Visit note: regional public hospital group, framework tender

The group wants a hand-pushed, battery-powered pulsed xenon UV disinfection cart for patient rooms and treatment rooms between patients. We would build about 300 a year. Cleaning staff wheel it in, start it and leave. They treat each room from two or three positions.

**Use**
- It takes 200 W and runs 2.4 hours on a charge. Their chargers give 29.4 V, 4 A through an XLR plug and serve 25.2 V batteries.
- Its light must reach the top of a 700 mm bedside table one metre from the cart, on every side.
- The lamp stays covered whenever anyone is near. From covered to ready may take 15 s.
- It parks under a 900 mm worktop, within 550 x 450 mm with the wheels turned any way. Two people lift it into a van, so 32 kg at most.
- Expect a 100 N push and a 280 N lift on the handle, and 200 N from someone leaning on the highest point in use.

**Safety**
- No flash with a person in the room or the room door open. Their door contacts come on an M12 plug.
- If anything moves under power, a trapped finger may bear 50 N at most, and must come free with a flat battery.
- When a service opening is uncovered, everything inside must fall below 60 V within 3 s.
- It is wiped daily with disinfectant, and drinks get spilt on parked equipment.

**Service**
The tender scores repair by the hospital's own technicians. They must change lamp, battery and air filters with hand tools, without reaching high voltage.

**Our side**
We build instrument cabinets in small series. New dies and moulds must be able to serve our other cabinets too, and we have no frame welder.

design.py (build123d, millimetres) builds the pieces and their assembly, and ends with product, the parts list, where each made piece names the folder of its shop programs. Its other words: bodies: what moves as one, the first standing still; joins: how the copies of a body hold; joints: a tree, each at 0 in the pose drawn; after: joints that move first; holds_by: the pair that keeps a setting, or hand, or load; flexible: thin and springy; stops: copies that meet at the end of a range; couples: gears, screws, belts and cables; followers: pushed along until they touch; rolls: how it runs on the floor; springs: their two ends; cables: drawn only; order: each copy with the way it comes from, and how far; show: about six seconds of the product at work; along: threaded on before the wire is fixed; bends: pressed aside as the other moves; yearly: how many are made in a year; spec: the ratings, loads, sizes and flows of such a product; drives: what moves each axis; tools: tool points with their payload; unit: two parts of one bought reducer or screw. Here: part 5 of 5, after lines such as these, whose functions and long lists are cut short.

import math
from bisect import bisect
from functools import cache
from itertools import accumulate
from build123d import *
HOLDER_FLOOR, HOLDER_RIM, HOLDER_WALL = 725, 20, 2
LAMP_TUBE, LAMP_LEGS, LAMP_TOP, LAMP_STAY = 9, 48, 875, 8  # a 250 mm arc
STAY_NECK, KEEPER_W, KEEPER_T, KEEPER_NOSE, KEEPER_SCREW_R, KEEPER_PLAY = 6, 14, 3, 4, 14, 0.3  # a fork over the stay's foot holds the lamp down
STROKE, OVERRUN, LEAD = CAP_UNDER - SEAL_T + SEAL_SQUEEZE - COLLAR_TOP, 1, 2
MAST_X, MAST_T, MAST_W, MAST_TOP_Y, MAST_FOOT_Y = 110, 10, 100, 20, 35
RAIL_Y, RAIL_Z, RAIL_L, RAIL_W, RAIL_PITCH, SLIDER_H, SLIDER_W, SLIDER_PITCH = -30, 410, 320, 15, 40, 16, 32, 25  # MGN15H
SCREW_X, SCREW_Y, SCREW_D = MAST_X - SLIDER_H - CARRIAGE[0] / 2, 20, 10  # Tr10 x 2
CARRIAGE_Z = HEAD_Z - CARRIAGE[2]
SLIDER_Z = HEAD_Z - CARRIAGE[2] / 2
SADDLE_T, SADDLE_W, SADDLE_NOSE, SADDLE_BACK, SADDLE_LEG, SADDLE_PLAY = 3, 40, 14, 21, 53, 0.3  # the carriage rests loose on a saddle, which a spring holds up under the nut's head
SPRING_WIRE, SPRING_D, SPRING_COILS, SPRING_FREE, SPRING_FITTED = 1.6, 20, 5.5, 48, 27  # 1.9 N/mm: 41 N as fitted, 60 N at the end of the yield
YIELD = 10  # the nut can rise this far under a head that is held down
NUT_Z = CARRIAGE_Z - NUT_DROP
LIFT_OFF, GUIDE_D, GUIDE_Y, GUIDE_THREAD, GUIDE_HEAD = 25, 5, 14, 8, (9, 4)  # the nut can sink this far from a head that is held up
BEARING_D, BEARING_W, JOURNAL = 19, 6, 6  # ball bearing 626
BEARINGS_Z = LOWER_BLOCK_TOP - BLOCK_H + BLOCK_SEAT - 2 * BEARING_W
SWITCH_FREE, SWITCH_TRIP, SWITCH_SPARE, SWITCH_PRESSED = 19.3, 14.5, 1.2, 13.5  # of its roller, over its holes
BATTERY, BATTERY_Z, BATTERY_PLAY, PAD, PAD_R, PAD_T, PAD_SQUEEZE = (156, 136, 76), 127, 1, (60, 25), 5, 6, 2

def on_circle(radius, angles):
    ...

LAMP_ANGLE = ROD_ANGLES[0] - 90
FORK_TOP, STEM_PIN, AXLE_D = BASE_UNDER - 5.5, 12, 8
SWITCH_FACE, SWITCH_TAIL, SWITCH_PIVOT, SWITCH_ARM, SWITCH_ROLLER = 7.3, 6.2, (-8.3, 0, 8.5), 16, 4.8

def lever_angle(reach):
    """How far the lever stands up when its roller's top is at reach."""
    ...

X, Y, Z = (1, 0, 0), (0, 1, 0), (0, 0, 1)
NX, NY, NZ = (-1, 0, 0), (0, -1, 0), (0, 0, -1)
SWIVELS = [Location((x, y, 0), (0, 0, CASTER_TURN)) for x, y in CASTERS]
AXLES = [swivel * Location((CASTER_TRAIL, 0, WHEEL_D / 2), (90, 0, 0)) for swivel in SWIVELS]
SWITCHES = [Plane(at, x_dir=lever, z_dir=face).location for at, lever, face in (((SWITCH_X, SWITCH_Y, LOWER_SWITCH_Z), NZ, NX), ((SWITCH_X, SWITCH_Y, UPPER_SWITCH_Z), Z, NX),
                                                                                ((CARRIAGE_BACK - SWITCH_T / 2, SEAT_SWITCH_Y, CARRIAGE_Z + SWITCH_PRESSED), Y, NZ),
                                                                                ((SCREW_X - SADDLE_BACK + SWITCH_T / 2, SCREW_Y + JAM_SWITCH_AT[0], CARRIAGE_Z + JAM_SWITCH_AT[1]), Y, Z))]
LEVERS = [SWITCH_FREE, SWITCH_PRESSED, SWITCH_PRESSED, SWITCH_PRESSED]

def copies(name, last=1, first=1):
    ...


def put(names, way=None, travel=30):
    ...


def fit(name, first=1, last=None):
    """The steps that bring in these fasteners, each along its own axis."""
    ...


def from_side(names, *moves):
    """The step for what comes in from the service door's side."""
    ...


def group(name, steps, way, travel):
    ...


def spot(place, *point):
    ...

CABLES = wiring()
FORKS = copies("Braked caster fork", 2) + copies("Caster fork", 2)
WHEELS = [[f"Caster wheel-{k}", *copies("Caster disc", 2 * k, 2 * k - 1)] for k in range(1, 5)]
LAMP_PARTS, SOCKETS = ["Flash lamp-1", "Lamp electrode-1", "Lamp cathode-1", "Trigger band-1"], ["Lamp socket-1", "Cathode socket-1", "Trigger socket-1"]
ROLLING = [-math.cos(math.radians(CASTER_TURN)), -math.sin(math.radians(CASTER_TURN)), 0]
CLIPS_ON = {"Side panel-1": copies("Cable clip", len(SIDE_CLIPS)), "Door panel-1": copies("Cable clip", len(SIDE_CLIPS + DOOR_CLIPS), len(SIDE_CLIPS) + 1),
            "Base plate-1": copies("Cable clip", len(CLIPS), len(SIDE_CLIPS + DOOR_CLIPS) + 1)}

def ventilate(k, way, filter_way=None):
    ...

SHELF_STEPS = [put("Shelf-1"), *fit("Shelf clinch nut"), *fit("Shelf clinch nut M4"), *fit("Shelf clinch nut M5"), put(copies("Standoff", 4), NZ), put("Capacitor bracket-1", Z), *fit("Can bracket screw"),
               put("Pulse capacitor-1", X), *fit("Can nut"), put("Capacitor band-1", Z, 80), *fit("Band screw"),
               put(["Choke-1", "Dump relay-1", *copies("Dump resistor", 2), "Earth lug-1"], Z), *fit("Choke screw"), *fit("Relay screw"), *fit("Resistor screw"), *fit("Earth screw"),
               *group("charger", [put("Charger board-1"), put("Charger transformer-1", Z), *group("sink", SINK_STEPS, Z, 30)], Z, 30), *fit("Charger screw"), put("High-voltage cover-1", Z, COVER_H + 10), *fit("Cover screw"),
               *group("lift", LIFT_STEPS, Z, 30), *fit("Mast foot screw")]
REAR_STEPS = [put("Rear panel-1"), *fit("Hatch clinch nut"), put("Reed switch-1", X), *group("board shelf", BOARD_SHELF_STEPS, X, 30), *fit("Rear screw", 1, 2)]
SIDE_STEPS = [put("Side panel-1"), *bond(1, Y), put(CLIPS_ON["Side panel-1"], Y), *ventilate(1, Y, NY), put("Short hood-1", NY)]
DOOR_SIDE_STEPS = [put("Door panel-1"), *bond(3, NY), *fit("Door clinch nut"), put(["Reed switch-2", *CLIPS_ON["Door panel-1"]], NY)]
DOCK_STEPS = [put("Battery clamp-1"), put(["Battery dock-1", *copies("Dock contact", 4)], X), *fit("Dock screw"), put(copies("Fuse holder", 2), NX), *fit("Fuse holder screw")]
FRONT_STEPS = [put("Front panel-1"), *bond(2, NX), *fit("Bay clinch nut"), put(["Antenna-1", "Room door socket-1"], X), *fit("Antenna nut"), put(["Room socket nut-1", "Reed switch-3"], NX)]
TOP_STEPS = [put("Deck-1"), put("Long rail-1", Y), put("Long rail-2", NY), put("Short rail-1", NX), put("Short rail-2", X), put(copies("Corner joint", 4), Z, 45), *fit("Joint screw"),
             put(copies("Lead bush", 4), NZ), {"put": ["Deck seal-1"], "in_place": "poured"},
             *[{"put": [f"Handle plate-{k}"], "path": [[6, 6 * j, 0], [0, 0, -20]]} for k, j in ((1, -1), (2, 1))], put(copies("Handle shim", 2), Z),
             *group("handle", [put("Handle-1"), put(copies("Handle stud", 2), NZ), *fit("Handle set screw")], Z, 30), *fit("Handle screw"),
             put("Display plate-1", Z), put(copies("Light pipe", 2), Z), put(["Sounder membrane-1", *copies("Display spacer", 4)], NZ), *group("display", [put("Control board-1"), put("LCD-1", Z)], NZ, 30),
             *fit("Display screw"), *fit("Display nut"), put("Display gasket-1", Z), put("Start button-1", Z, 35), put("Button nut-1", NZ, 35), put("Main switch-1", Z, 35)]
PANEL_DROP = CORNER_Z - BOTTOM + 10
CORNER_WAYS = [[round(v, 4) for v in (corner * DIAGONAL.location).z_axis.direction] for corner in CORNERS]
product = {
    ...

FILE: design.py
    "joints": [
        # each limit switch trips 3.4 before its end of the stroke, the lower one before the seal touches; the motor counts the rest, and only a fault takes the nut down, or the head up, to a buffer
        {"name": "lift", "type": "slide", "on": "frame", "moves": "nut", "at": [SCREW_X, SCREW_Y, NUT_Z], "axis": Z, "range": [-STROKE - OVERRUN, OVERRUN]},
        # the head rises on a spring: a finger over the lamp block bears 22 N, and 26 N when the jam switch stops the motor; a hand presses the head down off it without power
        {"name": "yield", "type": "slide", "on": "nut", "moves": "saddle", "at": [SCREW_X, SCREW_Y, CARRIAGE_Z - SADDLE_T / 2], "axis": Z, "range": [-YIELD, 0]},
        # the head sinks by its own weight alone: a finger under the cap bears 19 N, and a hand lifts the cap off it without power
        {"name": "lift-off", "type": "slide", "on": "saddle", "moves": "head", "at": [MAST_X - 5, RAIL_Y, SLIDER_Z], "axis": Z, "range": [0, LIFT_OFF], "after": {"lift": -STROKE}, "holds_by": "hand"},
        {"name": "lead screw", "type": "hinge", "on": "frame", "moves": "spindle", "at": [SCREW_X, SCREW_Y, BEARINGS_Z + BEARING_W], "axis": Z},
        *[{"name": f"lever {k}", "type": "hinge", "on": ("frame", "frame", "head", "saddle")[k - 1], "moves": f"lever {k}", "at": spot(place, *SWITCH_PIVOT), "axis": tuple(place.y_axis.direction),
           "range": [round(lever_angle(reach) - lever_angle(end), 1) for end in (SWITCH_FREE, SWITCH_TRIP - SWITCH_SPARE)]} for k, (place, reach) in enumerate(zip(SWITCHES, LEVERS), 1)],
        *[{"name": f"swivel {k}", "type": "hinge", "on": "frame", "moves": f"fork {k}", "at": spot(place, 0, 0, FORK_TOP), "axis": Z} for k, place in enumerate(SWIVELS, 1)],
        *[{"name": f"wheel {k}", "type": "hinge", "on": f"fork {k}", "moves": f"wheel {k}", "at": spot(place, 0, 0, 0), "axis": tuple(place.z_axis.direction)} for k, place in enumerate(AXLES, 1)],
    ],
    "stops": [{"joint": "lift", "at": -STROKE - OVERRUN, "between": ["Lead nut-1", "Buffer-1"]}, {"joint": "lift", "at": OVERRUN, "between": ["Head plate-1", "Buffer-2"]},
              *[{"joint": "yield", "at": at, "between": ["Nut saddle-1", "Lead nut-1"]} for at in (-YIELD, 0)],
              {"joint": "lift-off", "at": 0, "between": ["Carriage-1", "Nut saddle-1"]}, {"joint": "lift-off", "at": LIFT_OFF, "between": ["Guide screw-1", "Lead nut-1"]}],
    "couples": [{"follows": "lead screw", "drive": "lift", "ratio": -360 / LEAD, "between": ["Lead screw-1", "Lead nut-1"], "unit": True}],
    "followers": [{"joint": f"lever {k}", "between": [f"Switch lever-{k}", cam], "toward": -1} for k, cam in enumerate(("Switch cam-1", "Switch cam-1", "Nut saddle-1", "Lead nut-1"), 1)],
    "springs": [{"copy": "Yield spring-1", "from": ["nut", [SCREW_X, SCREW_Y, NUT_Z]], "to": ["saddle", [SCREW_X, SCREW_Y, NUT_Z + SPRING_FITTED]]}],
    "bends": [["Cap seal-1", "Collar-1"]],
    # Fixed resistors set 0.45 A in each phase (0.64 A peak): 0.12 N m when starting and 0.08 N m at 600 rpm,
    # through a 2 mm lead at 30% efficiency. The screw locks itself. While the switches work, the head gets this force only through the yield spring.
    "drives": [{"joint": "lift", "by": ["Lift motor-1", "Lift motor shaft-1"], "rated": 75, "peak": 110, "speed": 20, "brake": False}],
    "tools": [{"on": "Flash lamp-1", "at": [0, 0, (HOLDER_FLOOR + LAMP_TOP) / 2], "payload_kg": 0}],
    "rolls": {"along": ROLLING, "wheels": [[f"wheel {k}", f"Caster wheel-{k}"] for k in range(1, 5)]},
    "cables": CABLES,
    "order": [
        put("Base plate-1"), put(copies("Post", 4) + copies("Pillar", 4), Z), *fit("Post screw"), *fit("Pillar screw"), put(copies("Long sill", 2) + copies("Short sill", 2), Z), *fit("Sill screw"),
        *[put([f"Caster stem-{k}", FORKS[k - 1], *WHEELS[k - 1]], NZ) for k in range(1, 5)], put(copies("Caster washer", 4), Z), *fit("Caster nut"),
        put("Battery tray-1", Z), *group("battery clamp", DOCK_STEPS, Z, 30), *fit("Clamp screw"), put(CLIPS_ON["Base plate-1"], Z),
        *group("shelf", SHELF_STEPS, Z, 520), *fit("Shelf screw"), put("Top plate-1", Z, 250), *fit("Mast head screw"),
        *group("rear", REAR_STEPS, Z, PANEL_DROP), *fit("Rear screw", 3, 4), put("Charge socket-1", NX), from_side(["Socket plate-1"], [60, 0, 0], [0, 0, 20]), *fit("Inlet screw"),
        *group("side", SIDE_STEPS, Z, PANEL_DROP), *group("door side", DOOR_SIDE_STEPS, Z, PANEL_DROP), *group("front", FRONT_STEPS, Z, PANEL_DROP), *fit("Panel screw"),
        put(copies("Bonding lug", 6, 4), Z), *fit("Bonding screw"),
        *group("top", TOP_STEPS, Z, 280), *fit("Frame screw"), *[put(f"Person sensor-{k}", (x, y, 0)) for k, (x, y, _) in enumerate(CORNER_WAYS, 1)], *fit("Sensor screw"),
        *[put(f"{name}-{k}", way) for k, way in enumerate(CORNER_WAYS, 1) for name in ("Corner clip", "Corner cap")],
        put("Collar gasket-1", Z, 240), put(copies("Collar spacer", 9), Z), put("Collar-1", Z, 240), *fit("Collar screw"), put(LAMP_PARTS, Z, 300),
        {"put": ["Lamp keeper-1"], "path": [[*on_circle(KEEPER_NOSE + LAMP_TUBE / 2 + 0.5, [LAMP_ANGLE - 90])[0], 0], [0, 0, 260]]}, *fit("Keeper screw"),
        *group("cap", [put("Cap-1"), put("Cap seal-1", NZ)], Z, 30), *fit("Cap screw"),
        put(["Main fuse-1", "Charge fuse-1"], X, BATTERY[0] + 25), put("Battery-1", X, BATTERY[0] + 10), *group("battery door", [put("Battery door-1"), put(["Battery pad-1", "Reed magnet-3"], NX)], X, 30), *fit("Battery door screw"),
        *group("door", [put("Service door-1"), put("Reed magnet-2", NY), *ventilate(2, NY), put(["Short hood-2", "Long hood-1"], Y)], Y, 40), *fit("Door screw"), *group("hatch", [put("Hatch-1"), put(["Reed magnet-1", "Reed magnet-4"], X)], NX, 30), *fit("Hatch screw"),
    ],
    "show": [{"move": {"lift": -STROKE}, "seconds": 1.5}, {"move": {"roll": 300}, "seconds": 1.5}, {"move": {"lift": 0}, "seconds": 1.5},
             *[{"light": on, "seconds": 0.25} for on in (True, False, True, False, True, False, True)]],
    "spec": {"grams": 28000, "volts": 25.2, "watts": 200, "run_hours": 2.4, "mates": [["Motor bracket-1", "NEMA 17"]],
             # pushed, lifted by its handle, and leant on
             "loads": [{"on": "Handle-1", "newtons": 100, "way": X}, {"on": "Handle-1", "newtons": 280, "way": Z}, {"on": "Cap-1", "newtons": 200, "way": NZ}]},
}
